We supply small steel fabricators who run batches of 10 to 200 welded parts and can't find enough welders.
They need a six-axis collaborative welding robot arm on a trolley, which one welder wheels to the job and sets up without an integrator.

1. Volume is 600 a year. Aim for a making cost of 11,000 euro each, without the welding source.
2. Payload is 5 kg, torch and holder included, at a reach of 930 mm from the shoulder axis to the last axis.
3. Every axis turns at 180°/s, and the bare arm turns at least 140° each way on every axis.
4. It returns to a taught point within 0.1 mm.
5. The arm weighs less than 25 kg, so that two people can lift it off.
6. The tool face is ISO 9409-1-50-4-M6. We buy the torch: 350 A, body shank 34 mm with a 5 mm keyway, neck bent 45°, hose 23 mm. Torch and hose must come off without dismantling the arm.
7. Our welding source (560 × 260 × 450 mm, 42 kg, 400 V three-phase) and all controls ride along.
8. The work surface is 700 to 900 mm high. Our fixtures locate in 16 mm holes on an 85 mm square grid, at least 5 by 6 holes.
9. The station rolls through a doorway 1,000 mm wide, and stands unbolted without tipping.
10. Expect spatter, grinding dust and splashes: IP54 for the arm.
11. It works beside people, to ISO 10218-1 and ISO/TS 15066. If the power fails the arm must not drop, and a trapped person can be freed without mains.
12. The welder teaches it by leading the torch by hand.

## Design

**What 5 kg at 930 mm asks of six joints**

The shoulder sets the scale. With the arm straight out, the payload alone gives 5 × 9.81 × 0.93 = 46 N m. My estimated link masses add about 80 N m, so the shoulder holds about 126 N m standing still. I size it for 140 N m lasting and 200 N m peak.

The wrist needs far less. If the payload's centre lies 200 mm beyond the flange, its lever about the first wrist axis is √(110² + 300²) = 320 mm. That makes 16 N m, plus about 3 for the wrist itself. I take 31 N m lasting and 54 peak.

How many joint sizes? One size for all six would be cheapest to stock. But the large reducer, motor and brake weigh 2.6 kg against 1.1 kg for the small set. Three large sets at the wrist add about 38 N m at the shoulder, which takes it to 164 N m and past its rating. A size for each axis would suit the loads but multiply tools and stock, against the cost aim. So there are two sizes, each used three times.

For gearing I weigh a planetary against a strain wave unit. One arc minute of backlash at 930 mm is 0.27 mm, nearly three times the allowance. A hollow strain wave unit of 100:1 has no such play and brings its own crossed roller bearing.

At 70 % efficiency, the large motor must give 140 / (100 × 0.7) = 2.0 N m lasting and 2.9 peak. The one I choose gives 2.4, and twice that for a second. The small one needs 0.44 and 0.77 N m, and gives 0.5 and 1.0. Both turn at 3,000 rpm on 48 V, which is 180°/s at the output. Under full load the large motors run short of voltage, and I expect about 120°/s.

Each rotor has a spring-applied brake. The large one holds 2 × 100 = 200 N m at the output before friction helps. For position, an absolute 19-bit ring reads the output itself: one step at 930 mm is 2π × 930 / 2¹⁹ = 0.011 mm. A second encoder on the motor lets two processors check each other.

**Where the wires go, and where the hose goes**

Power and signal leads round the outside of joints that turn 175° each way would snag and chafe. Each joint therefore has a tube through its middle, with a 15 mm bore in the large size and 10 mm in the small. Two power cores and one thin bus cable pass through, gripped at both ends, and twist in between. The tube is pressed into the output flange, so it also carries the output's angle back to its encoder. Each joint's servo board sits behind it under a cap, so only the supply and bus run from joint to joint.

The 23 mm torch hose won't fit these tubes. Joints bored out for it would be larger and heavier just where weight costs most. It runs outside, laid from the side into two forks on stand-off rods, and comes out by opening two thumb screws. The price is that its slack limits how far the arm may turn on the trolley.

The upper arm stands 140 mm beside the base column, and the elbow steps the forearm back into the base's plane. The forearm can then fold past the upper arm, which gives the elbow 160° each way. Links in one plane would collide long before that.

At the tool, a bracket tilts the torch by 15°. With the neck's 45° bend, the wire tip lands about 17 mm from the last axis, so turning that axis mostly turns the torch and hardly moves the tip. A phenolic sleeve 3 mm thick keeps the torch body off the aluminium clamp, and an insulating key clocks it. A handle on the clamp and two buttons on the tool end serve hand teaching.

**Cast links with screwed seams**

Housings, elbow and tubes are hollow and curved. Milled from billet, most of the metal would become chips. Pressure die casting can't take the sand cores that form the rooms. At 600 to 1,200 of each a year, gravity die casting in A356 with cores suits both shape and cost.

The links' walls are 3.5 to 5 mm, and static strength doesn't decide them. The weakest tube, the forearm at Ø64 over Ø56, has a section modulus of 10,650 mm³, so 200 N m gives 19 MPa. Screw holes in its foot can treble that, and fatigue there is still to be worked out. Stiffness and a sound casting decide.

Links join by spigot and sleeve with radial countersunk screws. At the large seams 200 N m acts on a 50 mm radius: 4,000 N over ten M4, or 400 N each, and up to 800 N in bending. A rubber band covers the heads. The forearm's foot is only Ø66, so its spigot is 30 mm long and bonded as well. That seam is hard to part in service.

The caps are moulded, 1,800 of each size a year. They part from the housings on a slant. On a large joint the branch reaches 124 mm up the barrel and the board lies at 122, so a level joint would have to clear the branch and would bury the board. The slant passes over the branch and opens the far side deeply. Foam under each cap and a lip seal at each output keep spray out.

**A trolley that is also the welding table**

The frame is 40 × 40 × 4 square tube, sawn and welded, with laser-cut panels. A cast or machined bed would work against the cost aim. The top is 8 mm steel, oiled and left unpainted, because the arc's current returns through it to a clamp on its edge. It will need oiling against rust. It has 6 by 7 fixture holes, and a drawer beneath catches spatter before it reaches the source and controller.

The castors sit in the frame's corners. Turned inward, their wheels still stand 302 mm from the middle line. With an estimated 205 kg on them besides the arm, and the source set toward the back, it takes about 560 N m to tip the trolley, against the 126 N m of the arm stretched out. A hard stop also pushes sideways at the shoulder, 948 mm above the floor, and that comes on top.

**Putting it together**

Each joint is built and calibrated as a unit in its housing: gear and motor from the output end, then brake, encoders and board from the cap end. The links and the tool end are joined next, with bands over their screws. The trunk connector is mated under the hanging arm, and the arm is lowered onto the base. Caps, torch and hose follow. For service, three screws open a cap and reach the board.

**Where each need stands**

- Payload and reach: 425 + 395 + 110 = 930 mm, met. By estimated masses the shoulder holds 126 of 140 N m, with the hose's weight still to add. With the payload's centre 200 mm beyond the flange and everything in line it is about 136, so that case is to be worked out with weighed parts and hose, then tested. Past 140 the shoulder needs a larger reducer.
- Speed: missed under full load at the three large joints, about 120°/s by estimate. 180°/s is for light load. Before release the large motors must get a winding with fewer turns, which still reaches 3,000 rpm at 2.0 N m on 48 V, and servo boards, plugs, power cores and a controller's supply that carry its higher current. The model still has the present winding, boards, plugs, cores and supply.
- Travel: met for the bare arm, 160° at the elbow and 175° elsewhere, against 140°. On the trolley the controller stops it short of the table, of itself and of the hose's slack.
- Repeatability: to be tested.
- Arm mass: met by estimate, 22 of 25 kg, once torch set and stand-offs (3.3 kg) are off.
- Tool face, torch and hose: met, with four M6 on a 50 mm circle, a 34 mm sleeve with 5 mm key, and 24 mm forks. With its neck off, the torch slides out of the clamp.
- Source and controls on board: met, the cabinets and the gap between them take 560 × 615 of 820 × 690 mm.
- Table: met, 800 mm high (700 to 900 asked), 42 holes of 16 mm at 85 mm.
- Doorway: met, 807 mm over stop button and drawer, about 872 with the castors turned out sideways, of 1,000.
- Moving and set-up by one welder: to be tested, with about 230 kg on the castors.
- Tipping: met by estimate with the arm at rest; a hard stop with the arm upright is to be tested.
- IP54: to be tested. It covers the arm only; the trolley is open for air. How caps and bands stand hot spatter is to be tested too.
- Safety standards: to be tested. Contact forces must first be worked out to ISO/TS 15066. Brakes close when power is lost, the shoulder's holding 200 N m against 136, and a key switch with battery frees one chosen axis.
- Hand teaching: to be tested. Handle and buttons are there, but the arm must yield lightly through 100:1 gearing.
- Cost: not costed; the parts must be priced against 11,000 euro before release. Two joint sizes, repeated housings, cast links and a welded tube frame serve it.

design.py (build123d, millimetres) builds the pieces and their assembly, and ends with product, the parts list, where each made piece names the folder of its shop programs. Its other words: bodies: what moves as one, the first standing still; joins: how the copies of a body hold; joints: a tree, each at 0 in the pose drawn; couples: gears, screws, belts and cables; cables: drawn only; order: each copy with the way it comes from, and how far; show: about six seconds of the product at work; yearly: how many are made in a year; spec: the ratings, loads, sizes and flows of such a product; drives: what moves each axis; tools: tool points with their payload; unit: two parts of one bought reducer or screw; tolerances: datums, sizes and fits that matter, by piece. Part 1 of 4:

FILE: design.py
"""Six-axis collaborative welding arm, 5 kg at 930 mm, with its torch, on a steel trolley."""
import functools
import math
from collections import defaultdict
from types import SimpleNamespace

from build123d import *


UP = (Align.CENTER, Align.CENTER, Align.MIN)
DOWN = (Align.CENTER, Align.CENTER, Align.MAX)
CLEAR = {2: 2.4, 3: 3.4, 4: 4.5, 5: 5.5, 6: 6.6, 8: 9}  # clearance holes
PITCH = {2: 0.4, 3: 0.5, 4: 0.7, 5: 0.8, 6: 1, 8: 1.25}
TAP_DRILL = {2: 1.6, 3: 2.5, 4: 3.3, 5: 4.2, 6: 5, 8: 6.8}
SUNK = 2.24  # ISO 10642 head over thread
LEAD_IN = 0.5
PLAY = 0.04  # comes off each spigot
PIN_GRIP = 0.03  # a pressed dowel's hole is reamed so much under size
BOND_GAP, SLIP_GAP, BEARING_GRIP = 0.04, 0.02, 0.01  # room for retaining compound, a close sliding fit, and a k6 journal

# ---- axes and links
SHOULDER_Z = 148  # J2 above the mounting face
UPPER_ARM = 425
FOREARM = 395
ARM_OFFSET = 140  # upper arm beside the plane of J1 and the forearm
WRIST_OFFSET = 110  # J4 to J5, and J5 to J6
FLANGE_OFFSET = 100  # J5 axis to the tool flange
POSE = {"J1": -0.5, "J2": -12, "J3": 70.5, "J4": -10, "J5": 90, "J6": 0}  # from the upright, straight arm
TRAVEL = {"J1": 175, "J2": 175, "J3": 160, "J4": 175, "J5": 175, "J6": 175}
RATIO = 100
SPEED = 180
PAYLOAD = 5

# ---- the two joint sizes; z runs from the housing's output end toward its cap, x along its branch
COLLAR, RUNNING_GAP = 1, 1  # rim of the output flange, and the room over it
GAP = COLLAR + RUNNING_GAP
SHROUD_PLAY, SHROUD_Z = 0.5, 3  # the housing's shroud runs round the collar and covers the lip seal, which slides in its bore; that ends at this z
SEAL_W, SEAL_H, SEAL_FOOT, SEAL_PRESS = 4, 3, 1, 0.35  # section of the seal as fitted, its foot's height, and how far the bore bends the lip in
BAND_T, BAND_STRETCH = 1.5, 0.01  # a band is moulded smaller than its seat by this share
GASKET, GASKET_FREE = 2, 3  # foam, squeezed and free
CAP_WALL, CAP_DRAFT = 2.5, 1
BLEND = 4  # where a branch leaves its barrel
LARGE = SimpleNamespace(
    name="Large", body_d=120, shroud_d=118, neck_d=114, branch_z=67, rim_z=100, rim_tilt=27, top_z=143, crown=3, corner=11, band_w=10, cap_r=49, cap_angles=(0, 95, 265),
    wall=4, spigot_d=100, spigot_l=11, spigot_bore=85, seam_m=4, seam_l=12, seam_n=10,  # seam
    size=25, gear_d=110, gear_t=9, gear_pcd=102, gear_n=12, gear_m=4, gear_l=20, gear_z=14, body=90, depth=27.5, gear_grams=(1000, 410, 190),  # reducer
    out_d=76, out_z=-7, out_pcd=57, out_l=12, in_d=42, in_pcd=35.5, in_z=47.5, gear_bore=29, gear_shaft=35,  # its output and input
    casing_d=95, casing_end=86, rib=9, pilot_d=82, hub_d=42, hub_end=89, rotor_l=30,  # motor casing
    stator_d=85, stack=23, stack_z=49, coil=5.5, rim=2.2, gap_d=63, rotor_bore=51, torque=2.4, amps=17, motor_grams=(291, 170, 191),  # motor
    rear="6805", rear_z=79, bore=19, flats=23, ring_bore=24, tube_d=17, tube_hub=25, steady="6803",  # shafts
    spring_w=2.8, spring_t=0.4, spring_free=3.8,  # wave spring behind the rear bearing
    brake_d=80, brake_h=15, brake_pcd=72, brake_nm=2, brake_ohms=390, brake_grams=(300, 35), stack_l=35, post=20,  # brake
    board_d=100, board_flat=38, board_bore=14, board_r=40, board_angles=(60, 135, 225, 300),  # servo board
    wire=2.2, bundle=4.9, drop=48, rise=52,  # cores of 2 mm2, their room in a grip, and where leads pass the board
    rated=140, peak=200)
SMALL = SimpleNamespace(
    name="Small", body_d=92, shroud_d=91.6, neck_d=88, branch_z=52, rim_z=82, rim_tilt=30, top_z=122, crown=2, corner=7, band_w=8, cap_r=35, cap_angles=(60, 180, 300),
    wall=3.5, spigot_d=76, spigot_l=10, spigot_bore=63, seam_m=3, seam_l=10, seam_n=8,  # seam
    size=17, gear_d=80, gear_t=7, gear_pcd=74, gear_n=12, gear_m=3, gear_l=16, gear_z=11, body=64, depth=28.5, gear_grams=(490, 180, 100),  # reducer
    out_d=54, out_z=-7, out_pcd=40, out_l=10, in_d=32, in_pcd=25.5, in_z=46.5, gear_bore=19, gear_shaft=24,  # its output and input
    casing_d=68, casing_end=70.5, rib=8, pilot_d=56, hub_d=30, hub_end=73.5, rotor_l=16,  # motor casing
    stator_d=60, stack=10, stack_z=49.5, coil=4.5, rim=1.8, gap_d=43, rotor_bore=33, torque=0.5, amps=4, motor_grams=(68, 70, 54),  # motor
    rear="6803", rear_z=65.5, bore=13, flats=15, ring_bore=16, tube_d=12, tube_hub=17, steady="6801",  # shafts
    spring_w=2, spring_t=0.3, spring_free=2.5,  # wave spring behind the rear bearing
    brake_d=52, brake_h=12, brake_pcd=44, brake_nm=0.5, brake_ohms=680, brake_grams=(100, 10), stack_l=30, post=8,  # brake
    board_d=78, board_flat=31, board_bore=10, board_r=35, board_angles=(60, 180, 300),  # servo board
    wire=1.5, bundle=4, drop=37, rise=41,  # cores of 0.6 mm2, their room in a grip, and where leads pass the board
    rated=31, peak=54)
SLIM = SimpleNamespace(name="Slim", neck_d=66, band_w=8, wall=4, spigot_d=54, spigot_l=30, spigot_bore=41, seam_m=3, seam_l=10, seam_n=8)  # bonded seam of elbow and forearm
BEARINGS = {"6801": (12, 14.9, 21, 5), "6803": (17, 19.9, 26, 5), "6805": (25, 28.8, 37, 7)}  # bore, inner ring, outside, width
KEY_D, KEY_L, KEY_OUT, KEY_PLAY = 3, 10, 4, 0.02  # the pin that clocks each seam and each motor casing
MARK_W, MARK_DEEP = 2, 1.5  # a blade in the notches of shroud and collar sets an axis to its zero
CASING_FLANGE, SHAFT_REGISTER = 3, 2.5
SLOTS, POLES, AIR_GAP = 18, 20, 0.6  # of both motors
SPRING_H = 1.5  # wave spring as fitted
CARRIER_FOOT, CARRIER_T, CARRIER_WALL, PILOT_L, STANDOFF = 7, 6, 3, 3, 8
WINDOW_W, WINDOW_ANGLES, POST_THREAD = 22, (60, 180, 300), 7  # in the carrier's skirt, for read head and leads
STACK_ANGLES = (0, 120, 240)  # screws through carrier and brake
RING_D, RING_H, RING_HUB, RING_WALL, RING_GAP = 36, 2, 3, 4, 0.5  # encoder rings, bonded by their hubs
TUBE_HUB_Z, TUBE_LEAD = 6, 0.3
READER_R, READER_PITCH, READER_H, READER_SEAT = 24, 14, 4.5, 2.3
READER_ANGLES = (300, 180)  # motor side, output side
LEAD_ANGLE, LEAD_NOTCH = 30, 8  # the motor's leads lie along the axis in this notch while the casing goes into its housing
BOARD_T, BOARD_HOLE, POST_NOTCH = 1.6, 3.2, 9
PAD, PAD_AT = (26, 18), (1, 29)  # takes the bridge's heat into the carrier
PLUGS = {"XT30": (11, 2.6, 5), "MR30": (11, 2.6, 3.5), "Nano-Fit": (7, 2.2, 2.5), "GH": (2, 2.2, 1.25)}  # stiff length outside the socket, height and pitch of the leads
PLUG_IN = {"XT30": 7, "MR30": 7, "Nano-Fit": 5, "GH": 2}  # how deep a plug goes into its socket
PEG_D, PEG_BACK = 1.7, 3.32  # the pegs of a Molex Nano-Fit socket, behind its mouth
LARGE.sockets = {"power tube": ("XT30", -30, 0, 0), "power branch": ("XT30", 28, -11.5, 0), "motor": ("MR30", 27, 12, 0), "wrist": ("Nano-Fit", 21, 0, 180),
                 "bus tube": ("GH", -3, -23, 90), "bus branch": ("GH", 36, -23, 0), "brake": ("GH", -43, 14, 180),
                 "motor encoder": ("GH", 10, -43.5, 270), "output encoder": ("GH", -42, -15, 180)}  # plug, the mouth's x and y, and the way it looks
SMALL.sockets = {"power tube": ("Nano-Fit", -3, -22, 90), "power branch": ("Nano-Fit", 24.5, -3, 0), "motor": ("Nano-Fit", 24.5, 12, 0),
                 "bus tube": ("GH", -22.5, 0, 0), "bus branch": ("GH", 27, -12, 0), "brake": ("GH", -31, 14, 180),
                 "motor encoder": ("GH", 7, -33, 270), "output encoder": ("GH", -30, -14, 180)}
GRIP_L, GRIP_RIM, GRIP_LIP, GRIP_SQUEEZE, GRIP_SLIT = 6, 1, 1.5, 0.3, 0.2  # the cables are held at both ends of the tube, and twist between
BUS_D, LEAD_D, ARM_CABLE_D, MAINS_D, WORK_LEAD_D = 2.4, 1.5, 10, 14, 16
for j in (LARGE, SMALL):
    j.shoulder_z = j.gear_z + CASING_FLANGE
    j.flange_end = -(GAP + j.spigot_l)
    j.shroud_bore = j.neck_d + 2 * SHROUD_PLAY
    j.seal_d = j.shroud_bore - 2 * SEAL_W
    j.shaft_z = j.in_z - SHAFT_REGISTER
    j.coil_end = j.stack_z + j.stack + j.coil
    j.rotor_end = j.in_z + j.rotor_l - 4
    j.brake_end = j.casing_end + j.brake_h
    j.carrier_z = j.brake_end + CARRIER_FOOT
    j.shaft_end = j.carrier_z - RING_GAP
    j.skirt_z, j.carrier_r = j.casing_end - PILOT_L + 0.5, j.pilot_d / 2 + CARRIER_WALL
    j.carrier_end = j.carrier_z + CARRIER_T
    j.board_z = j.carrier_end + STANDOFF
    j.tube_z, j.tube_end = j.flange_end + 1, j.carrier_end + RING_GAP + RING_H + RING_HUB
    j.gear_angles = [360 * (k + 0.5) / j.gear_n for k in range(j.gear_n)]
LARGE.post_z, SMALL.post_z = LARGE.carrier_end, SMALL.board_z + BOARD_T
SHOULDER_BRANCH = ARM_OFFSET - LARGE.branch_z - GAP
ARM_BRANCH = 85
FOREARM_BRANCH = 69
WRIST_BRANCH = WRIST_OFFSET - SMALL.branch_z - GAP

# ---- base
BASE_H = SHOULDER_Z - LARGE.branch_z - GAP
BASE_D, BASE_RIM = 172, 15
BASE_FLARE = ((80, 27), (67, 39), (57, 62))  # radius and height of the shoulder, the hollow and the neck
BASE_ROOM = ((79, 0), (78.5, 14), (74.5, 22), (62, 34), (54, 47), (50.5, 61), (49, 66))
BOX_W, BOX_FRONT, BOX_BACK, BOX_H, BOX_DRAFT, BOX_WALL = 170, -22, 68, 36, 2, 6
BASE_PCD, BASE_SEAT = 152, 12
BASE_BOLTS, BASE_PINS, BASE_PIN = (45, 135, 225, 315), (75, 255), 6
PIN_HOLE, PIN_SLOT = 6.05, 8  # the base takes one pin in a hole and the other in a slot
INLET_Y, INLET_Z, INLET_M, INLET_FACE = 12, 18, 20, 82.5
INLET_PAD = (24, 28)  # thickens the wall for the socket's thread
FOOT_RIM, FOOT_CORNER, FOOT_PLAY = 2.5, 4, 0.5  # the base stands on this rim round its gasket's recess; the recess's corners, and the gasket's room in it
HOOD_W, HOOD_L, HOOD_H, HOOD_NECK = 40, 38, 16, 16  # each half of the trunk's connector, D-sub shell A
BASE_LOOP, BASE_LOOP_Z, CORE_PITCH = 32, (20, 32, 50), 2.5  # width and heights of the slack in the base, and its cores' pitch

# ---- upper arm, elbow, forearm
UPPER_L = UPPER_ARM - 2 * ARM_BRANCH
WAIST_D, WAIST_FLARE, ARM_WALL = 88, 80, 5
ELBOW_DROP = ARM_OFFSET - LARGE.branch_z - GAP  # from the elbow's mouth to the forearm's axis
ELBOW_L = 122
ELBOW_ROWS = (  # across the bend: its back (x, z), its throat (x, z), half its width
    ((-57, -10), (57, -10), 57), ((-57.5, -29), (57.5, -17), 57), ((-56, -51), (59, -23), 56), ((-48, -74), (62, -28), 54), ((-32, -93), (66, -32), 50),
    ((-7, -105), (71, -35), 45), ((24, -108), (79, -37), 40), ((57, -107), (89, -38), 36), ((87, -105), (101, -38), 34), ((114, -104), (114, -38), 33))
FOREARM_L = FOREARM - ELBOW_L - FOREARM_BRANCH
FOREARM_D, FOREARM_FLARE = 64, 27

# ---- tool end, with the flange ISO 9409-1-50-4-M6
TOOL_L, TOOL_D = FLANGE_OFFSET - SMALL.branch_z - GAP, 83
ISO_D, ISO_PCD, ISO_RECESS, ISO_DEEP, ISO_PIN, ISO_BOSS = 63, 50, 31.5, 6, 6, 6
ISO_SPIGOT = ISO_D - SLIP_GAP  # the middle of the standard's h8
ISO_ANGLES = (45, 135, 225, 315)
TOOL_ROOM, TOOL_FLOOR, TOOL_STANDOFF = 72, 31, 6
TOOL_BOARD_D, TOOL_BOARD_R, TOOL_BOARD_FLAT, TOOL_BOARD_ANGLES = 62, 27, 21, (20, 160, 270)
TOOL_SOCKETS = {"power": ("Nano-Fit", -15, 0, 0), "bus": ("GH", 12, -6, 180), "tool": ("GH", 0, 19, 90), "guide": ("GH", 11, 19, 90), "record": ("GH", -11, 19, 90)}
POWER_LOOP, BUS_LOOP = (22, 8), (-18, -15)  # far side and middle of the service loops over the tool board
TEACH_ANGLES, TEACH_M, TEACH_L = {"guide": -25, "record": 25}, 8, 9  # buttons for hand guiding and for storing a point, beside the socket
SOCKET_Z, SOCKET_FACE, SOCKET_M = 20, 40, 10

# ---- torch set; z runs from the flange along J6, x outward
MOUNT_H, MOUNT_RIM, MOUNT_FLAT, MOUNT_BORE, MOUNT_SEAT = 49, 5.5, 32, 34, 27
MOUNT_PIN, MOUNT_PIN_DEEP = 6.1, 9
BRACKET_W, FOOT_Z, FOOT_GRIP = 50, (2, 52), 7
FOOT_SCREWS = [(y, z) for y in (-7, 7) for z in (18, 42)]
FOOT_PINS, FOOT_PIN, FOOT_PIN_L, FOOT_PIN_SLOT = [(-19, 20), (19, 20)], 5, 12, 6.5  # pressed into the bracket; the mount has a hole and a slot
POCKET_AT, POCKET_L, POCKET_W, POCKET_DEEP, POCKET_ANGLE = (98, 117), 110, 20, 40, 54  # lightens the bar from its far side
TORCH_TILT = 15
CLAMP_X, CLAMP_Z = 192, 190  # middle of the clamp
CLAMP_T, CLAMP_IN, CLAMP_OUT, CLAMP_BORE, CLAMP_SLIT = 36, 52, 64, 40, 2
CLAMP_SCREWS, CLAMP_SCREW_Z, CLAMP_SEAT = (32, 52), 4, 17
CLAMP_EAR, CLAMP_STEP = 23, 1.5  # the ear with the screws' heads is set back
TORCH_KEY, TORCH_KEY_L = 5, 10  # clocks sleeve and torch in the clamp
HANDLE_D, HANDLE_L, HANDLE_AT = 20, 120, (52, 13)
SLEEVE_COLLAR, SLEEVE_COLLAR_H, SLEEVE_OUT = 46, 5, 8
SHANK_D, TORCH_D, TORCH_BACK, NUT_D, NUT_L = 34, 38, 170, 38, 36
NECK_D, NECK_L, NECK_R, NECK_BEND, NECK_TAIL = 17, 148, 60, 45, 30
HOLDER_L, NOZZLE_D, NOZZLE_L = 22, 22, 66
HOSE_D = 23

# ---- hose stand-offs
LINING_T, LINING_GRIP, LINING_W, STRAP_W, STRAP_T = 3, 1, 20, 14, 2
EAR_GAP, EAR_T, EAR_REACH = 3, 3, 12
UPPER_STAY, FORE_STAY = 220, 118  # along the link from its joint
STAY_BOSS, ROD_D, ROD_L, ROD_IN, ROD_THREAD = 16, 8, 95, 8, 18
EYE_W, EYE_L, EYE_FLAT, EYE_TOP, EYE_BORE, EYE_FLARE = 36, 32, 21, 22, 24, 2
KNOB_X, KNOB_L = 15, 36  # the thumb screw shuts the holder's mouth behind the hose
HOSE_TURN = ((-425, 295, 475), (-515, 330, 550), (-520, 340, 650), (-460, 305, 725))  # a wide loop out of the left panel
HOSE_LOOP = ((-377, 229, 746), (-271, 136, 802), (-200, 91, 868), (-177, 108, 959), (-192, 134, 1045))  # from there up
HOSE_BACK = ((-238, 132, 1215), (-241, 104, 1310), (-215, 72, 1402), (-170, 42, 1480))  # between the stand-offs
HOSE_SAG = ((0, -17, 1576), (50, -40, 1543), (105, -60, 1468), (158, -52, 1386), (224, -22, 1320), (286, 7, 1295))
HOSE_ARCH = ((349, 37, 1322), (391, 47, 1421), (428, 58, 1525), (470, 68, 1585), (525, 82, 1608), (583, 98, 1608))  # over into the torch

# ---- trolley
TABLE_Z, TOP_T = 800, 8
TOP_LEFT, TOP_CORNER, TOP_RIGHT = -216, 758, 897
TOP_Y, TOP_W, TOP_NOSE = 87, 782, 344  # the middle line, the width, and the width at the right end
GRID, GRID_X, GRID_N, GRID_HOLE = 85, 185, (6, 7), 16
GRIP_SLOT = ((815, -128), (862, -128), (862, 128), (815, 128))
SIDE_SLOT = ((746, 366), (725, 303), (794, 188), (840, 208))
EYE_BOLTS = ((-180, -23), (-180, -230))
FRAME_X, FRAME_L, FRAME_W, TUBE, TUBE_WALL, TUBE_R = 247, 900, 770, 40, 4, 6  # middle, length and width of the frame, and its tube
CASTOR_H, CASTOR_HOLES, CASTOR_PAD, FLOOR_T = 128, (80, 60), (104, 90, 10), 5  # the pads lie in the frame's corners, so that the pedals stand clear
BEARERS = (-105, 105)  # cross tubes under the arm
FLOOR_Z = CASTOR_H + CASTOR_PAD[2]
FRAME_Z, FRAME_TOP = FLOOR_Z + FLOOR_T, TABLE_Z - TOP_T
LEG_L = FRAME_TOP - FRAME_Z - 2 * TUBE
PANEL_T, PANEL_H, PANEL_SCREW_IN = 1.5, FRAME_TOP - FRAME_Z - 2, 28
SIDE_SCREWS, END_SCREWS, PANEL_M, PANEL_HOLE = (-420, -106, 106, 420), (-300, 0, 300), 4, 5.5
BEND_R = 1.5
TRAY_ENDS, TRAY_SCREWS = (BEARERS[1], FRAME_X + (FRAME_L - TUBE) / 2), (-250, 250)  # the tubes that carry the spatter drawer
TRAY_RIM, TRAY_PULL, TRAY_PLAY = 25, 25, 3  # it stands out of the back panel by its pull
RUNNER, RUNNER_SCREW = (32, 30, 20), 22  # foot, depth and lip of a Z section, and its screws from the web
DISH_AT, DISH_W, DISH_H, DISH_DEEP, DISH_SCREWS, BUTTON_PITCH = (108, 155), 160, 90, 16, (176, 70), 60  # from the panel's middle
PLATE_AT, PLATE_SIZE, PLATE_T = (316, 249), (160, 85), 0.5
PORTS = {"hose": (163, 0, 70), "work": (70, -100, 40), "arm": (-40, 215, 20), "mains": (260, -220, 25), "gas": (230, -80, 16)}  # in the left panel: y and z from its middle, size
RIGHT_PORTS = {"pendant": (-310, 100, 20), "release": (-310, 200, 22)}  # the same in the right panel
PENDANT, CRADLE_AT, CRADLE_W, CRADLE, CRADLE_SCREW, CRADLE_SCREWS = (270, 190, 45), (-120, 85), 200, (26, 49, 40), 16, (-80, 80)
PORT_PLAY, GAS_TAIL = 0.3, 30
WINDOWS = {"back": ((0, -80), (520, 380)), "right": ((163, -80), (220, 380))}  # to the source's wire spool, and to its main switch and dials
VENTS_AT, VENTS, VENT_PITCH, VENT_SIZE = (-163, -80), 9, 30, (180, 8)  # before the controller
CONTROLLER, CONTROLLER_AT = (400, 260, 240), (290, -105)
SOURCE, SOURCE_AT = (560, 260, 450), (250, 250)
UNIT_FEET = (300, 160)
EARTH_AT = (-370, 150)  # stud on the floor plate, from its middle
WORK_CLAMP_Y, WORK_CLAMP_BITE = 200, 10  # on the top's left edge; it moves onto the work where that doesn't lie on the table
WORK_AT, WORK_PLATE, WORK_WEB, WORK_WEB_AT = (425, 82), (150, 270, 6), (6, 220, 40), (20, -12)
PLUG_AT = (150, 620, 32)


# ================================================================ shared features
def polar(r, angle, z=0):
    return (r * math.cos(math.radians(angle)), r * math.sin(math.radians(angle)), z)


def circle_of(n, start=0):
    return [start + 360 * k / n for k in range(n)]


def turned(*corners):
    """A solid of revolution about z through (diameter, z) corners."""
    with BuildPart() as part:
        with BuildSketch(Plane.XZ):
            with BuildLine():
                Polyline(*[(d / 2, z) for d, z in corners], close=True)
            make_face()
        revolve(axis=Axis.Z)
    return part.part


def ring(outer, bore, z0, z1):
    return turned((bore, z0), (outer, z0), (outer, z1), (bore, z1))


def drill_depth(m, thread):
    return thread + 2 * PITCH[m]


def tapped(m, thread):
    """A blind tapped hole from z = 0 downward, with the tap drill's run-out and point."""
    deep, d = drill_depth(m, thread), TAP_DRILL[m]
    return turned((0, 0), (m, 0), (m, -thread), (d, -thread), (d, -deep), (0, -deep - 0.18 * d))


def seam_screws(j):
    """Places of a seam's radial screws; the sleeve ends on z = 0 and lies below it."""
    return [Rot(0, 0, a) * Pos(j.neck_d / 2 - BAND_T, 0, -j.band_w / 2) * Rot(0, 90, 0) for a in circle_of(j.seam_n, 180 / j.seam_n)]


def seam_key(j):
    """Where the key pin leaves the spigot."""
    return Pos(j.spigot_d / 2, 0, -j.band_w / 2) * Rot(0, 90, 0)


def key_slot_depth(j):
    return (j.band_w + KEY_D) / 2 + 0.5


def pin_hole(d, depth):
    """A blind hole from z = 0 downward that grips a dowel, with the drill's point."""
    return turned((0, 0), (d - PIN_GRIP, 0), (d - PIN_GRIP, -depth), (0, -depth - 0.18 * d))


def notch(j):
    """A mastering notch along x, at the collar's height; it ends outside the seal."""
    with BuildPart() as cut:
        with BuildSketch(Plane.XY.offset(-GAP)):
            SlotCenterPoint((j.neck_d / 2 + 3, 0), (j.neck_d / 2 - MARK_DEEP + MARK_W / 2, 0), MARK_W)
        extrude(amount=COLLAR)
    return cut.part


def seam_wall(j):
    return (j.neck_d - j.spigot_d) / 2 - BAND_T


def seam_thread(j):
    return j.seam_l - seam_wall(j) + 1.2


def sleeve_cuts(j):
    """What is machined from an end to make it a sleeve: bore, seat of the band, key slot, countersunk holes."""
    m = j.seam_m
    bore = turned((0, 0), (j.spigot_d + 2 * LEAD_IN, 0), (j.spigot_d, -LEAD_IN), (j.spigot_d, -j.spigot_l - 1), (0, -j.spigot_l - 1))
    sunk = turned((0, 0.1), (SUNK * m + 0.2, 0.1), (CLEAR[m], (CLEAR[m] - SUNK * m) / 2), (CLEAR[m], -seam_wall(j) - 1), (0, -seam_wall(j) - 1))
    slot = Box(j.neck_d / 2, KEY_D + KEY_PLAY, key_slot_depth(j), align=(Align.MIN, Align.CENTER, Align.MAX), mode=Mode.PRIVATE)
    return [bore, ring(j.neck_d + 3 * BLEND, j.neck_d - 2 * BAND_T, -j.band_w, 0), slot, *[at * sunk for at in seam_screws(j)]]


def spigot_outline(j):
    """(diameter, z) from a tube's shoulder on z = 0 round its spigot to the bore."""
    d = j.spigot_d - PLAY
    return [(j.neck_d, 0), (d, 0), (d, LEAD_IN - j.spigot_l), (d - 2 * LEAD_IN, -j.spigot_l), (j.spigot_bore, -j.spigot_l)]


def spigot_holes(j):
    hole = ring(j.seam_m, 0, -(j.neck_d - j.spigot_bore) / 2 + 1, 0)
    return [*[at * hole for at in seam_screws(j)], seam_key(j) * pin_hole(KEY_D, (j.spigot_d - j.spigot_bore) / 2 + 1)]


# ================================================================ housings
def branch_end(j, branch):
    """The end of a housing's branch, as the frame of its sleeve."""
    return Plane((branch, 0, j.branch_z), x_dir=(0, 0, 1), z_dir=(1, 0, 0)).location


def rim_plane(j, lift=0):
    """The slanted parting of housing and cap, high over the branch."""
    tilt = math.radians(j.rim_tilt)
    return Plane((0, 0, j.rim_z), x_dir=(math.cos(tilt), 0, math.sin(tilt)), z_dir=(-math.sin(tilt), 0, math.cos(tilt))).offset(lift)


def housing_skin(j, branch, stock=0):
    """Barrel and branch; stock is left on the three end faces."""
    barrel, end = j.body_d / 2, j.shroud_d / 2
    with BuildPart() as skin:
        with BuildSketch(Plane.XZ):
            with BuildLine():
                Polyline((barrel, j.band_w - 1), (barrel, j.top_z + 20), (0, j.top_z + 20), (0, -GAP - stock), (end, -GAP - stock), *[(end, -GAP)] * bool(stock))
                TangentArc((barrel, j.band_w - 1), (end, -GAP), tangent=(0, -1))
            make_face()
        revolve(axis=Axis.Z)
        split(bisect_by=rim_plane(j, stock), keep=Keep.BOTTOM)
        with BuildSketch(Plane.YZ):
            with Locations((0, j.branch_z)):
                Circle(j.neck_d / 2)
        extrude(amount=branch + stock)
        fillet(skin.edges().filter_by(GeomType.BSPLINE), BLEND)
    return skin.part


def housing_room(j, branch, stock=0, past=1):
    """The cored room: a rib takes the reducer's screws, and the branch thickens to its sleeve."""
    inside, rib_end, lip, pilot = j.body_d - 2 * j.wall, j.shoulder_z + j.rib, j.gear_d + 0.4 - 2 * stock, j.casing_d - 2 * stock
    neck, bore, sleeve_z = j.neck_d - 2 * j.wall, j.spigot_d - 2.5, -j.spigot_l - 1
    shoulder = [(pilot, j.shoulder_z - stock)] if stock else [(pilot + 2 * LEAD_IN, j.shoulder_z), (pilot, j.shoulder_z + LEAD_IN)]
    passage = branch_end(j, branch) * turned((0, -branch), (neck, -branch), (neck, sleeve_z - 3), (bore, sleeve_z - 0.5), (bore, past), (0, past))
    with BuildPart() as room:
        add(passage)
        Cylinder(j.body_d / 2, rib_end, align=UP, mode=Mode.SUBTRACT)
        add(turned((0, -GAP - past), (lip, -GAP - past), (lip, j.shoulder_z - stock), *shoulder, (pilot, rib_end), (inside - 3, rib_end), (inside, rib_end + 2),
                   (inside, j.top_z + past), (0, j.top_z + past)))
    return room.part


def housing(j, branch):
    with BuildPart() as part:
        add(housing_skin(j, branch))
        add(housing_room(j, branch), mode=Mode.SUBTRACT)
        add([branch_end(j, branch) * cut for cut in sleeve_cuts(j)], mode=Mode.SUBTRACT)
        with Locations(*[polar(j.gear_pcd / 2, a, j.shoulder_z) for a in j.gear_angles]):
            Cylinder(j.gear_m / 2, j.rib, align=UP, mode=Mode.SUBTRACT)
        with Locations((j.gear_pcd / 2, 0, j.shoulder_z)):
            Cylinder((KEY_D - PIN_GRIP) / 2, j.rib, align=UP, mode=Mode.SUBTRACT)
        add(ring(j.shroud_bore, 0, -GAP, SHROUD_Z), mode=Mode.SUBTRACT)
        add(Rot(0, 0, 180) * notch(j), mode=Mode.SUBTRACT)
    return part.part


def make_shoulder_housing():
    return housing(LARGE, SHOULDER_BRANCH)


def make_arm_housing():
    return housing(LARGE, ARM_BRANCH)


def make_forearm_housing():
    return housing(SMALL, FOREARM_BRANCH)


def make_wrist_housing():
    return housing(SMALL, WRIST_BRANCH)


# ================================================================ caps and seals
def cap_body(j, inset):
    """The cap's outside, or its inside at inset, before the slanted cut."""
    low, top = j.rim_z - j.body_d / 2 * math.tan(math.radians(j.rim_tilt)) - 10, j.top_z - inset
    wall = lambda z: (j.body_d / 2 - inset - (z - j.rim_z) * math.tan(math.radians(CAP_DRAFT)), z)
    with BuildPart() as body:
        with BuildSketch(Plane.XZ) as section:
            with BuildLine():
                Polyline((0, top), (0, low), wall(low), wall(top - j.crown))
                TangentArc((0, top), wall(top - j.crown), tangent=(1, 0))
            make_face()
            fillet(section.vertices().group_by(Axis.Y)[-2], j.corner - inset)
        revolve(axis=Axis.Z)
    return body.part


def cap_seat(j):
    return j.post_z + j.post + 2


def cap_bosses(j):
    boss = turned((0, j.post_z + j.post), (9.4, j.post_z + j.post), (10, j.top_z), (0, j.top_z))
    return [Pos(polar(j.cap_r, a)) * boss for a in j.cap_angles]


def cap_holes(j):
    seat = cap_seat(j)
    hole = turned((0, seat - 2), (CLEAR[3], seat - 2), (CLEAR[3], seat), (6, seat), (6.4, j.top_z), (0, j.top_z))
    return [Pos(polar(j.cap_r, a)) * hole for a in j.cap_angles]


def cap(j):
    with BuildPart() as part:
        add(cap_body(j, 0))
        add(cap_body(j, CAP_WALL).cut(*cap_bosses(j)), mode=Mode.SUBTRACT)
        split(bisect_by=rim_plane(j, GASKET), keep=Keep.TOP)
        add(cap_holes(j), mode=Mode.SUBTRACT)
    return part.part


def make_large_cap():
    return cap(LARGE)


def make_small_cap():
    return cap(SMALL)


def gasket(j):
    stretch = 1 / math.cos(math.radians(j.rim_tilt))
    with BuildPart() as part:
        with BuildSketch():
            for r, mode in ((j.body_d / 2 - 0.4, Mode.ADD), (j.body_d / 2 - 3.8, Mode.SUBTRACT)):
                Ellipse(r * stretch, r, mode=mode)
        extrude(amount=GASKET_FREE)
    return part.part


def make_large_gasket():
    return gasket(LARGE)


def make_small_gasket():
    return gasket(SMALL)


def band(j):
    """As moulded; stretched onto its seat, it lies flush with the neck and shuts the screws' holes."""
    bore = round((j.neck_d - 2 * BAND_T) * (1 - BAND_STRETCH), 1)
    return ring(bore + 2 * BAND_T, bore, -j.band_w, 0)


def make_large_band():
    return band(LARGE)


def make_small_band():
    return band(SMALL)


def make_slim_band():
    return band(SLIM)


def seal_outline(j):
    """(diameter, z) of a lip seal as moulded, from the top of its bore over the ridge to the lip's tip, and back to its foot. The lip hangs toward the outside, so that
    spray presses it shut; it seals on a bore, so the joint's stack along the axis doesn't change its squeeze."""
    tip = SEAL_W + SEAL_PRESS
    section = [(0, SEAL_FOOT), (1.1, SEAL_FOOT), (1.6, SEAL_H), (3, SEAL_H), (tip, SEAL_FOOT + 0.6), (tip, SEAL_FOOT), (tip - 0.9, SEAL_FOOT), (2.5, SEAL_H - 1.1), (2, 0), (0, 0)]
    return [(j.seal_d + 2 * r, z) for r, z in section]


def make_large_lip_seal():
    return turned(*seal_outline(LARGE))


def make_small_lip_seal():
    return turned(*seal_outline(SMALL))


# ================================================================ base
INLET = Plane((-INLET_FACE, INLET_Y, INLET_Z), x_dir=(0, 1, 0), z_dir=(-1, 0, 0)).location


def connector_box(inset, stock=0):
    with BuildPart() as box:
        with BuildSketch(Plane.XY.offset(-stock)):
            with Locations((0, (BOX_FRONT + BOX_BACK) / 2)):
                RectangleRounded(BOX_W - 2 * inset + 0.07 * stock, BOX_BACK - BOX_FRONT - 2 * inset + 0.07 * stock, 9 - inset / 2)
        extrude(amount=BOX_H - inset + stock, taper=BOX_DRAFT)
        fillet(box.edges().group_by(Axis.Z)[-1], 5 - inset / 2)
    return box.part


def base_pocket(angle, d):
    """Over a bolt or pin; it runs out to the rim, but for the two that lie in the connector box."""
    with BuildPart() as pocket:
        with BuildSketch(Plane.XY.offset(BASE_SEAT + 1.5)):
            if BOX_FRONT < polar(BASE_PCD / 2, angle)[1] < BOX_BACK:
                with Locations(polar(BASE_PCD / 2, angle)[:2]):
                    Circle(d / 2)
            else:
                SlotCenterPoint(polar(BASE_D / 2, angle)[:2], polar(BASE_PCD / 2, angle)[:2], d)
        extrude(amount=40, taper=-1.5)
    return pocket.part


def base_skin(stock=0):
    foot, rim, neck = BASE_D / 2, (BASE_D / 2 - 0.5, BASE_RIM), BASE_FLARE[-1]
    with BuildPart() as skin:
        with BuildSketch(Plane.XZ):
            with BuildLine():
                Polyline(neck, (neck[0] - 0.5, BASE_H + stock), (0, BASE_H + stock), (0, -stock), (foot + stock / 30, -stock), rim)
                Spline(rim, *BASE_FLARE, tangents=((-0.033, 1), (-0.033, 1)))
            make_face()
        revolve(axis=Axis.Z)
        add(connector_box(0, stock))
        add([base_pocket(a, d) for angles, d in ((BASE_BOLTS, 15), (BASE_PINS, 10.5)) for a in angles], mode=Mode.SUBTRACT)
    return skin.part


def foot_bosses(bolt_d, pin_d):
    """Round each bolt and pin, and from there to the wall."""
    with BuildSketch() as bosses:
        for angles, d in ((BASE_BOLTS, bolt_d), (BASE_PINS, pin_d)):
            for a in angles:
                x, y, _ = polar(BASE_PCD / 2, a)
                SlotCenterPoint((x, y + 10) if y > 0 else polar(BASE_D / 2, a)[:2], (x, y), d)
    return bosses.sketch


def gasket_recess(inset=0):
    """Under the base: it passes inside the bolts and pins, which keep their pads on the table."""
    rim = FOOT_RIM + inset
    with BuildSketch() as recess:
        Circle(BASE_D / 2 - rim)
        RectangleRounded(BOX_W - 2 * rim, BOX_BACK - rim, 9 - rim, align=(Align.CENTER, Align.MIN))
        edge = recess.wire()
        add(foot_bosses(15 + 2 * inset, 10.5 + 2 * inset), mode=Mode.SUBTRACT)
        fillet([v for v in recess.vertices(Select.LAST) if edge.distance_to(v) < 0.01], FOOT_CORNER - inset)
    return recess.sketch


def make_base_gasket():  # a whole sheet, which shuts the underside
    with BuildPart() as sheet:
        extrude(gasket_recess(FOOT_PLAY), amount=GASKET_FREE)
    return sheet.part


def make_trunk_hood():
    with BuildPart() as hood:
        with BuildSketch():
            Polygon((-HOOD_W / 2, 0), (HOOD_W / 2, 0), (HOOD_W / 2, HOOD_L / 2), (HOOD_NECK / 2, HOOD_L), (-HOOD_NECK / 2, HOOD_L), (-HOOD_W / 2, HOOD_L / 2), align=None)
        extrude(amount=HOOD_H)
    return hood.part


def base_room(stock=0):
    """The open underside, with a boss at each bolt and pin and a pad behind the socket."""
    (foot, _), top = BASE_ROOM[0], LARGE.spigot_d - 2.5
    with BuildPart() as room:
        add(turned((0, -stock), (2 * foot + stock / 14, -stock), *[(2 * r, z) for r, z in BASE_ROOM[1:]], (top, BASE_H + stock), (0, BASE_H + stock)))
        add(connector_box(BOX_WALL, stock))
        extrude(Pos(0, 0, -2) * foot_bosses(23, 18), amount=58, taper=-2, mode=Mode.SUBTRACT)
        with BuildSketch(Plane.XY.offset(-2)):
            with Locations((-BOX_W / 2, INLET_Y)):
                RectangleRounded(*INLET_PAD, 4)
        extrude(amount=BOX_H + 2, taper=-2, mode=Mode.SUBTRACT)
    return room.part


def make_base():
    with BuildPart() as base:
        add(base_skin())
        add(base_room(), mode=Mode.SUBTRACT)
        extrude(gasket_recess(), amount=GASKET, mode=Mode.SUBTRACT)
        add([Pos(0, 0, BASE_H) * cut for cut in sleeve_cuts(LARGE)], mode=Mode.SUBTRACT)
        with Locations(*[polar(BASE_PCD / 2, a, BASE_SEAT + 2) for a in BASE_BOLTS]):
            CounterBoreHole(CLEAR[8] / 2, 7, 2, BASE_SEAT + 2)
        with BuildSketch():
            with Locations(polar(BASE_PCD / 2, BASE_PINS[0])):
                Circle(PIN_HOLE / 2)
            with Locations(polar(BASE_PCD / 2, BASE_PINS[1])):
                SlotOverall(PIN_SLOT, PIN_HOLE, rotation=BASE_PINS[1])
        extrude(amount=BASE_SEAT + 2, mode=Mode.SUBTRACT)
        with Locations(INLET):
            Cylinder(13, 4, align=UP, mode=Mode.SUBTRACT)
            Cylinder(INLET_M / 2, 12, align=DOWN, mode=Mode.SUBTRACT)
    return base.part


# ================================================================ upper arm, elbow, forearm
UPPER_ARM_TOP = Pos(0, 0, UPPER_L) * Rot(180, 0, 0)
FOREARM_TOP = Pos(0, 0, FOREARM_L) * Rot(0, 180, 0)
ELBOW_END = Plane((ELBOW_L, 0, -ELBOW_DROP), x_dir=(0, 0, 1), z_dir=(1, 0, 0)).location


def upper_arm_skin():
    end, waist = LARGE.neck_d / 2, WAIST_D / 2
    with BuildPart() as skin:
        with BuildSketch(Plane.XZ):
            with BuildLine():
                TangentArc((waist, WAIST_FLARE), (end, 0), tangent=(0, -1))
                Line((waist, WAIST_FLARE), (waist, UPPER_L - WAIST_FLARE))
                TangentArc((waist, UPPER_L - WAIST_FLARE), (end, UPPER_L), tangent=(0, 1))
                Polyline((end, 0), (0, 0), (0, UPPER_L), (end, UPPER_L))
            make_face()
        revolve(axis=Axis.Z)
    return skin.part


def upper_arm_room(past):
    half = [(LARGE.spigot_bore, -past), (LARGE.spigot_bore, 5), (96, 13), (89, 28), (81.5, 52), (WAIST_D - 2 * ARM_WALL, WAIST_FLARE)]
    return turned((0, -past), *half, *[(d, UPPER_L - z) for d, z in half[::-1]], (0, UPPER_L + past))


def spigot(j):
    return turned((j.spigot_bore, 0), *spigot_outline(j)[1:])


def make_upper_arm():
    with BuildPart() as arm:
        add(upper_arm_skin())
        add(upper_arm_room(1), mode=Mode.SUBTRACT)
        for end in (Location(), UPPER_ARM_TOP):
            add(end * spigot(LARGE))
            add([end * hole for hole in spigot_holes(LARGE)], mode=Mode.SUBTRACT)
    return arm.part


def forearm_skin():
    root, tube, end = SLIM.neck_d / 2, FOREARM_D / 2, SMALL.neck_d / 2
    with BuildPart() as skin:
        with BuildSketch(Plane.XZ):
            with BuildLine():
                Polyline((end, FOREARM_L - 2), (end, FOREARM_L), (0, FOREARM_L), (0, 0), (root, 0), (tube, FOREARM_L - FOREARM_FLARE))
                TangentArc((tube, FOREARM_L - FOREARM_FLARE), (end, FOREARM_L - 2), tangent=(tube - root, FOREARM_L - FOREARM_FLARE))
            make_face()
        revolve(axis=Axis.Z)
    return skin.part


def forearm_room(past):
    root, tube, end = SLIM.neck_d - 2 * SLIM.wall, FOREARM_D - 2 * SLIM.wall, SMALL.spigot_bore
    return turned((0, -past), (SLIM.spigot_bore, -past), (SLIM.spigot_bore, 3), (root, 13), (tube, FOREARM_L - FOREARM_FLARE + 3), (end, FOREARM_L - 12),
                  (end, FOREARM_L + past), (0, FOREARM_L + past))


def make_forearm():
    with BuildPart() as arm:
        add(forearm_skin())
        add(forearm_room(1), mode=Mode.SUBTRACT)
        for end, j in ((Location(), SLIM), (FOREARM_TOP, SMALL)):
            add(end * spigot(j))
            add([end * hole for hole in spigot_holes(j)], mode=Mode.SUBTRACT)
    return arm.part


@functools.cache
def elbow_loft(inset):
    sections = []
    for back, throat, half in ELBOW_ROWS:
        a, b = Vector(back[0], 0, back[1]), Vector(throat[0], 0, throat[1])
        plane = Plane((a + b) / 2, x_dir=b - a, z_dir=(b - a).cross(Vector(0, 1, 0)))
        sections.append(Wire([Edge.make_ellipse((b - a).length / 2 - inset, half - inset, plane, t, t + 120) for t in circle_of(3)]))
    return Solid.make_loft(sections)


ELBOW_SEAMS = ((Location(), LARGE), (ELBOW_END, SLIM))


def elbow_skin(stock=0):
    with BuildPart() as skin:
        add(elbow_loft(0))
        for end, j in ELBOW_SEAMS:
            add(end * ring(j.neck_d - 0.6, 0, -j.band_w, stock))
    return skin.part


def elbow_room(past):
    """A wall of 4 that thickens to both sleeves."""
    with BuildPart() as room:
        add(elbow_loft(LARGE.wall))
        for end, j in ELBOW_SEAMS:
            bore, deep = j.spigot_d - 2.5, -j.spigot_l - 1.5
            add(end * turned((bore, 0), (bore, deep), (j.neck_d, deep - (j.neck_d - bore) / 2), (j.neck_d, 0)), mode=Mode.SUBTRACT)
            add(end * ring(bore, 0, -j.band_w, past))
    return room.part


def make_elbow():
    with BuildPart() as elbow:
        add(elbow_skin())
        add(elbow_room(1), mode=Mode.SUBTRACT)
        for end, j in ELBOW_SEAMS:
            add([end * cut for cut in sleeve_cuts(j)], mode=Mode.SUBTRACT)
    return elbow.part


# ================================================================ made pieces of a joint, in the housing's frame
def casing_outside(j):
    """(diameter, z) from the flange's face to the hub's end."""
    pilot, sleeve, waist, seat, hub = j.casing_d - PLAY, j.body + 3.5, j.stator_d + 5, j.pilot_d - SLIP_GAP, j.hub_d - PLAY
    step, rib_end = j.gear_z + j.depth + 2.5, j.shoulder_z + j.rib
    return [(j.gear_d, j.gear_z), (j.gear_d, j.shoulder_z), (pilot, j.shoulder_z), (pilot, rib_end - 1), (sleeve, rib_end), (sleeve, step), (waist, step + 2),
            (waist, j.casing_end - PILOT_L), (seat, j.casing_end - PILOT_L), (seat, j.casing_end - LEAD_IN), (seat - 2 * LEAD_IN, j.casing_end),
            (hub, j.casing_end), (hub, j.hub_end - LEAD_IN), (hub - 2 * LEAD_IN, j.hub_end)]


def casing_inside(j):
    outer, width = BEARINGS[j.rear][2] + SLIP_GAP, BEARINGS[j.rear][3]
    seat, coils, floor, lip = j.stator_d + BOND_GAP, j.stator_d - 2 * j.rim + 2, j.coil_end + 1, j.rear_z + width + SPRING_H
    step = j.gear_z + j.depth + 0.5
    return [(j.body + 2 * LEAD_IN, j.gear_z), (j.body, j.gear_z + LEAD_IN), (j.body, step), (seat + 2 * LEAD_IN, step), (seat, step + LEAD_IN), (seat, j.stack_z + j.stack),
            (coils, j.stack_z + j.stack), (coils, floor), (outer + 2 * LEAD_IN, floor), (outer, j.rear_z), (outer, lip), (outer - 5, lip), (outer - 5, j.hub_end)]


def lead_notch(j):
    """The radius at which the notch's round end is centred, and its floor."""
    return j.stator_d / 2 - j.rim - 1, j.stack_z + j.stack + 0.5


def motor_casing(j):
    with BuildPart() as casing:
        add(turned(*casing_outside(j), *casing_inside(j)[::-1]))
        with Locations(*[polar(j.gear_pcd / 2, a, j.gear_z) for a in j.gear_angles]):
            Cylinder(CLEAR[j.gear_m] / 2, CASING_FLANGE, align=UP, mode=Mode.SUBTRACT)
        with Locations(*[polar(j.brake_pcd / 2, a, j.casing_end) for a in STACK_ANGLES]):
            Cylinder(1.5, j.casing_end - j.coil_end, align=DOWN, mode=Mode.SUBTRACT)
        with Locations((j.gear_pcd / 2, 0, j.gear_z)):
            Cylinder((KEY_D + 2 * KEY_PLAY) / 2, CASING_FLANGE, align=UP, mode=Mode.SUBTRACT)
        r, floor = lead_notch(j)
        with BuildSketch(Plane.XY.offset(floor)):
            SlotCenterPoint(polar(j.casing_d / 2, LEAD_ANGLE)[:2], polar(r, LEAD_ANGLE)[:2], LEAD_NOTCH)
        extrude(amount=j.casing_end - floor, mode=Mode.SUBTRACT)
    return casing.part


def make_large_motor_casing():
    return motor_casing(LARGE)


def make_small_motor_casing():
    return motor_casing(SMALL)


def shaft_outside(j):
    journal = BEARINGS[j.rear][0] + BEARING_GRIP
    collar, seat, end, rotor_z, ring_z = j.rotor_bore + 3, j.rotor_bore - BOND_GAP, j.ring_bore - SLIP_GAP, j.stack_z - 2, j.shaft_end - RING_H - RING_HUB
    free, free_z = BEARINGS[j.rear][0] - 0.2, j.rear_z + BEARINGS[j.rear][3] + 0.5
    return [(collar, j.shaft_z), (collar, rotor_z), (seat, rotor_z), (seat, j.rotor_end - LEAD_IN), (seat - 2 * LEAD_IN, j.rotor_end), (journal + 2, j.rotor_end),
            (journal + 2, j.rear_z), (journal, j.rear_z), (journal, free_z), (free, free_z + LEAD_IN), (free, ring_z), (end, ring_z), (end, j.shaft_end - 0.3), (end - 0.6, j.shaft_end)]


def shaft_inside(j):
    return [(j.in_d + 2 * LEAD_IN, j.shaft_z), (j.in_d, j.shaft_z + LEAD_IN), (j.in_d, j.in_z), (j.bore, j.in_z), (j.bore, j.shaft_end)]


def rotor_shaft(j):
    with BuildPart() as shaft:
        add(turned(*shaft_outside(j), *shaft_inside(j)[::-1]))
        with Locations((0, 0, j.in_z)):
            with PolarLocations(j.in_pcd / 2, 6):
                Cylinder(CLEAR[3] / 2, j.rotor_end - j.in_z, align=UP, mode=Mode.SUBTRACT)
        with Locations((0, 0, j.hub_end + 1)):  # flats for the brake's disc
            with GridLocations(j.flats + 4, 0, 2, 1):
                Box(4, 20, 30, align=UP, mode=Mode.SUBTRACT)
    return shaft.part


def make_large_rotor_shaft():
    return rotor_shaft(LARGE)


def make_small_rotor_shaft():
    return rotor_shaft(SMALL)


def flange_outside(j):
    d, register = j.spigot_d - PLAY, j.seal_d - BOND_GAP
    return [(d - 2 * LEAD_IN, j.flange_end), (d, j.flange_end + LEAD_IN), (d, -GAP), (j.neck_d, -GAP), (j.neck_d, -RUNNING_GAP), (register, -RUNNING_GAP), (register, -0.4)]


def flange_inside(j):
    """The recess for the reducer, and the hub that grips the cable tube."""
    seat = j.tube_d - PIN_GRIP
    return [(j.out_d + 2 * LEAD_IN, -0.4), (j.out_d, -0.4 - LEAD_IN), (j.out_d, j.out_z), (j.tube_hub, j.out_z), (j.tube_hub, TUBE_HUB_Z), (seat + 2 * LEAD_IN, TUBE_HUB_Z),
            (seat, TUBE_HUB_Z - LEAD_IN), (seat, j.tube_z), (j.tube_d - 2, j.tube_z), (j.tube_d - 2, j.flange_end)]


def flange_holes(j):
    return [Pos(0, 0, -GAP) * at * Pos(0, 0, -seam_wall(j)) for at in seam_screws(j)]


def output_flange(j):
    with BuildPart() as flange:
        add(turned(*flange_outside(j), *flange_inside(j)))
        with Locations(*[polar(j.out_pcd / 2, a, j.out_z) for a in j.gear_angles]):
            Cylinder(CLEAR[j.gear_m] / 2, j.spigot_l, align=DOWN, mode=Mode.SUBTRACT)
        add([at * tapped(j.seam_m, seam_thread(j)) for at in flange_holes(j)], mode=Mode.SUBTRACT)
        add(Pos(0, 0, -GAP) * seam_key(j) * pin_hole(KEY_D, KEY_L - KEY_OUT + 1), mode=Mode.SUBTRACT)
        add([Rot(0, 0, a) * notch(j) for a in circle_of(4)], mode=Mode.SUBTRACT)
    return flange.part


def make_large_output_flange():
    return output_flange(LARGE)


def make_small_output_flange():
    return output_flange(SMALL)


def cable_tube(j):
    d, tip = j.tube_d, j.tube_d - 2 * TUBE_LEAD
    return turned((d - 2, j.tube_z), (tip, j.tube_z), (d, j.tube_z + TUBE_LEAD), (d, j.tube_end - TUBE_LEAD), (tip, j.tube_end), (d - 2, j.tube_end))


def make_large_cable_tube():
    return cable_tube(LARGE)


def make_small_cable_tube():
    return cable_tube(SMALL)


def carrier_posts(j):
    """(radius, angle) of the carrier's tapped holes for standoffs and cap posts."""
    return sorted({(j.board_r, a) for a in j.board_angles} | {(j.cap_r, a) for a in j.cap_angles})


def reader_screws(angle):
    return [Rot(0, 0, angle) * Pos(READER_R, y) for y in (-READER_PITCH / 2, READER_PITCH / 2)]


def carrier_outline(j):
    with BuildSketch() as outline:
        Circle(j.carrier_r)
        for r, a in carrier_posts(j):
            if r > j.carrier_r:
                with Locations(polar(r / 2, a)):
                    SlotCenterToCenter(r, 9, rotation=a)
        fillet([v for v in outline.vertices() if abs(math.hypot(v.X, v.Y) - j.carrier_r) < 0.01], 5)
    return outline.sketch


def carrier_inside(j):
    """(diameter, z) from the skirt's end: the pilot on the motor casing, the foot on the brake, the seat of the tube's bearing."""
    _, _, outer, width = BEARINGS[j.steady]
    seat, foot = outer + SLIP_GAP, j.brake_pcd - 6
    return [(j.pilot_d + 2 * LEAD_IN, j.skirt_z), (j.pilot_d, j.skirt_z + LEAD_IN), (j.pilot_d, j.brake_end), (foot, j.brake_end), (foot, j.carrier_z), (seat + 0.6, j.carrier_z),
            (seat, j.carrier_z + 0.3), (seat, j.carrier_z + width), (outer - 3, j.carrier_z + width), (outer - 3, j.carrier_end)]

def encoder_carrier(j):
    with BuildPart() as carrier:
        extrude(Pos(0, 0, j.carrier_z) * carrier_outline(j), amount=CARRIER_T)
        add(ring(2 * j.carrier_r, 0, j.skirt_z, j.carrier_z))
        add(turned((0, j.skirt_z), *carrier_inside(j), (0, j.carrier_end)), mode=Mode.SUBTRACT)
        with Locations(*[Rot(0, 0, a) * Pos(0, 0, j.skirt_z) for a in WINDOW_ANGLES]):
            Box(j.pilot_d, WINDOW_W, j.carrier_z - j.skirt_z, align=(Align.MIN, Align.CENTER, Align.MIN), mode=Mode.SUBTRACT)
        add([Pos(polar(r, a, j.carrier_end)) * tapped(3, POST_THREAD) for r, a in carrier_posts(j)], mode=Mode.SUBTRACT)
        with Locations((0, 0, j.carrier_end)):
            with Locations(*[polar(j.brake_pcd / 2, a) for a in STACK_ANGLES]):
                Hole(CLEAR[3] / 2, CARRIER_T + CARRIER_FOOT)
            with Locations(*[at for a in READER_ANGLES for at in reader_screws(a)]):
                Hole(1, CARRIER_T)
    return carrier.part


def make_large_encoder_carrier():
    return encoder_carrier(LARGE)


def make_small_encoder_carrier():
    return encoder_carrier(SMALL)


def peg_holes(sockets):
    """Each Nano-Fit socket has a peg behind its first and its last pole."""
    return [Pos(x, y) * Rot(0, 0, angle) * Pos(-PEG_BACK, way * PLUGS[kind][2] * (2 if name == "motor" else 1) / 2)
            for name, (kind, x, y, angle) in sockets.items() if kind == "Nano-Fit" for way in (-1, 1)]


def servo_board(j):
    with BuildPart() as board:
        with BuildSketch():
            Circle(j.board_d / 2)
            with Locations((j.board_flat, 0)):  # the cables pass here
                Rectangle(j.board_d, j.board_d, align=(Align.MIN, Align.CENTER), mode=Mode.SUBTRACT)
            Circle(j.board_bore / 2, mode=Mode.SUBTRACT)
            with Locations(*[polar(j.board_r, a) for a in j.board_angles]):
                Circle(BOARD_HOLE / 2, mode=Mode.SUBTRACT)
            with Locations(*peg_holes(j.sockets)):
                Circle(PEG_D / 2, mode=Mode.SUBTRACT)
            if j.post_z < j.board_z:
                with Locations(*[polar(j.cap_r, a) for a in j.cap_angles]):
                    Circle(POST_NOTCH / 2, mode=Mode.SUBTRACT)
        extrude(amount=BOARD_T)
    return board.part


def make_large_servo_board():
    return servo_board(LARGE)


def make_small_servo_board():
    return servo_board(SMALL)


# ================================================================ bought units of a joint, in the housing's frame
def reducer_housing(j):
    """Circular spline and outer ring of the crossed roller bearing."""
    front, back, body = j.gear_z - j.gear_t, j.gear_z + j.depth, j.body - 0.02
    with BuildPart() as case:
        add(turned((j.out_d + 0.9, front - 3), (j.body, front - 3), (j.body, front), (j.gear_d, front), (j.gear_d, j.gear_z), (body, j.gear_z), (body, back - 0.8),
                   (body - 1.6, back), (j.gear_shaft + 0.9, back), (j.gear_shaft + 0.9, j.gear_z - 2), (j.out_d + 0.9, j.gear_z - 2)))
        with Locations(*[polar(j.gear_pcd / 2, a, j.gear_z) for a in j.gear_angles]):
            Cylinder(CLEAR[j.gear_m] / 2, j.gear_t, align=DOWN, mode=Mode.SUBTRACT)
    return case.part


def reducer_output(j):
    """Flexspline and inner ring of the crossed roller bearing."""
    d, bore = j.out_d - 0.02, j.gear_shaft + 0.9
    with BuildPart() as output:
        add(turned((bore, j.out_z), (d - 1, j.out_z), (d, j.out_z + 0.5), (d, j.gear_z - 2.3), (bore, j.gear_z - 2.3)))
        with Locations(*[polar(j.out_pcd / 2, a, j.out_z) for a in j.gear_angles]):
            Cylinder(j.gear_m / 2, 2 * j.gear_m + 0.5, align=UP, mode=Mode.SUBTRACT)
    return output.part


def wave_generator(j):
    hub, d = j.gear_z + j.depth + 0.4, j.in_d - 0.02
    with BuildPart() as shaft:
        add(turned((j.gear_bore, j.out_z + 1), (j.gear_shaft, j.out_z + 1), (j.gear_shaft, hub), (d, hub), (d, j.in_z - 0.3), (d - 0.6, j.in_z), (j.gear_bore, j.in_z)))
        with Locations((0, 0, j.in_z)):
            with PolarLocations(j.in_pcd / 2, 6):
                Cylinder(1.5, 5, align=DOWN, mode=Mode.SUBTRACT)
    return shaft.part


def stator(j):
    with BuildPart() as stack:
        add(ring(j.stator_d, j.gap_d, j.stack_z, j.stack_z + j.stack))
        with Locations((0, 0, j.stack_z)):
            with PolarLocations(j.gap_d / 2, SLOTS):
                Box(2.4, 1.2, j.stack, align=UP, mode=Mode.SUBTRACT)
    return stack.part


def windings(j):
    outer, inner, end = j.stator_d - 2 * j.rim, j.gap_d + 2.6, j.stack_z + j.stack
    with BuildPart() as coils:
        for root, way in ((j.stack_z, -1), (end, 1)):
            tip = root + way * j.coil
            add(turned((inner, root), (outer, root), (outer, tip - way), (outer - 2, tip), (inner + 2, tip), (inner, tip - way)))
            with Locations((0, 0, tip)):
                with PolarLocations((outer + inner) / 4, SLOTS):
                    Box(outer - inner, 1, j.coil * 1.5, mode=Mode.SUBTRACT)
    return coils.part


def rotor(j):
    outer = j.gap_d - 2 * AIR_GAP
    with BuildPart() as magnets:
        add(ring(outer, j.rotor_bore, j.stack_z - 2, j.stack_z + j.stack + 2))
        with Locations((0, 0, j.stack_z - 2)):
            with PolarLocations(outer / 2, POLES):
                Box(4, 0.6, j.stack + 4, align=UP, mode=Mode.SUBTRACT)
    return magnets.part


def brake_disc_room(j):
    return j.brake_pcd - 8, j.hub_end + 2, j.brake_end - 2


def brake_body(j):
    (disc, low, high), bore = brake_disc_room(j), BEARINGS[j.rear][0] + 2
    with BuildPart() as body:
        add(turned((j.hub_d, j.casing_end), (j.brake_d, j.casing_end), (j.brake_d, j.brake_end), (bore, j.brake_end), (bore, high + 0.2), (disc + 1, high + 0.2),
                   (disc + 1, high - 3.2), (bore + 5, high - 3.2), (bore + 5, low - 0.2), (bore, low - 0.2), (bore, j.hub_end + 0.5), (j.hub_d, j.hub_end + 0.5)))
        with Locations(*[polar(j.brake_pcd / 2, a, j.casing_end) for a in STACK_ANGLES]):
            Cylinder(CLEAR[3] / 2, j.brake_h, align=UP, mode=Mode.SUBTRACT)
    return body.part


def brake_disc(j):
    (disc, low, high), journal = brake_disc_room(j), BEARINGS[j.rear][0]
    with BuildPart() as part:
        add(turned((0, low), (journal + 6, low), (journal + 6, high - 3), (disc, high - 3), (disc, high), (0, high)))
        with BuildSketch(Plane.XY.offset(low)):
            Circle(journal / 2 - 0.05)
            Rectangle(j.flats + 0.1, journal, mode=Mode.INTERSECT)
        extrude(amount=high - low, mode=Mode.SUBTRACT)
    return part.part


def encoder_ring(bore, nose=0):
    """The magnet track on its hub; a nose seats it on a bearing's inner ring."""
    hub, top = bore + 2 * RING_WALL, RING_H + RING_HUB
    with BuildPart() as part:
        add(turned((bore, 0), (RING_D, 0), (RING_D, RING_H), (hub, RING_H), (hub, top), (bore + 0.5, top), (bore, top - 0.25)))
        if nose:
            add(ring(bore + 2.5, bore, -nose, 0))
    return part.part


def output_encoder_ring(j):
    return encoder_ring(j.tube_d + SLIP_GAP, RING_GAP + CARRIER_T - BEARINGS[j.steady][3])


def slit_rubber(*corners):
    """A rubber ring that opens at a slit, and is laid round a cable once its plug has passed."""
    with BuildPart() as part:
        add(turned(*corners))
        Box(100, GRIP_SLIT, 100, align=(Align.MIN, Align.CENTER, Align.CENTER), mode=Mode.SUBTRACT)
    return part.part


def cable_grip(j, bundle):
    d, rim = j.tube_d - 2 + GRIP_SQUEEZE, j.tube_d - 2 + 2 * GRIP_LIP
    return slit_rubber((bundle, -GRIP_L), (d - 1.5, -GRIP_L), (d, 1 - GRIP_L), (d, 0), (rim, 0), (rim, GRIP_RIM), (bundle, GRIP_RIM))


def grommet(hole, bore, sheet, rim, lip):
    outer, neck = hole + 2 * lip, hole + GRIP_SQUEEZE
    return slit_rubber((bore, -rim), (outer - rim, -rim), (outer, -rim / 2), (outer, 0), (neck, 0), (neck, sheet), (outer, sheet), (outer, sheet + rim / 2),
                       (outer - rim, sheet + rim), (bore, sheet + rim))


def board_grommet(j, bundle):
    return grommet(j.board_bore, bundle, BOARD_T, GRIP_RIM, GRIP_LIP)


def make_gap_pad():
    with BuildPart() as pad:
        Box(*PAD, STANDOFF, align=UP)
    return pad.part


def make_encoder_reader():
    with BuildPart() as reader:
        with Locations((READER_R - 0.75, 0)):
            Box(9.5, READER_PITCH + 6, READER_H, align=UP)
        with Locations((READER_R, 0, READER_H)):
            with GridLocations(0, READER_PITCH, 1, 2):
                CounterBoreHole(CLEAR[2] / 2, 2.1, READER_H - READER_SEAT)
    return reader.part


def ball_track(size, play):
    """(diameter, z) of the inner raceway, where the balls carry the outer ring along the axis."""
    _, shoulder, _, width = BEARINGS[size]
    return [(shoulder + 4 * play, width / 3 + play / 5), (shoulder - 1 + play, width / 3 + play / 5), (shoulder - 1 + play, 2 * width / 3 - play / 5), (shoulder + 4 * play, 2 * width / 3 - play / 5)]


def bearing_inner(size):
    bore, shoulder, _, width = BEARINGS[size]
    return turned((bore, 0), (shoulder, 0), *ball_track(size, 0), (shoulder, width), (bore, width))


def bearing_outer(size):
    """With its seals and its row of balls."""
    _, shoulder, outer, width = BEARINGS[size]
    return turned((shoulder + 0.4, 0.3), (outer - 4, 0.3), (outer - 4, 0), (outer, 0), (outer, width), (outer - 4, width), (outer - 4, width - 0.3), (shoulder + 0.4, width - 0.3),
                  *ball_track(size, 0.1)[::-1])
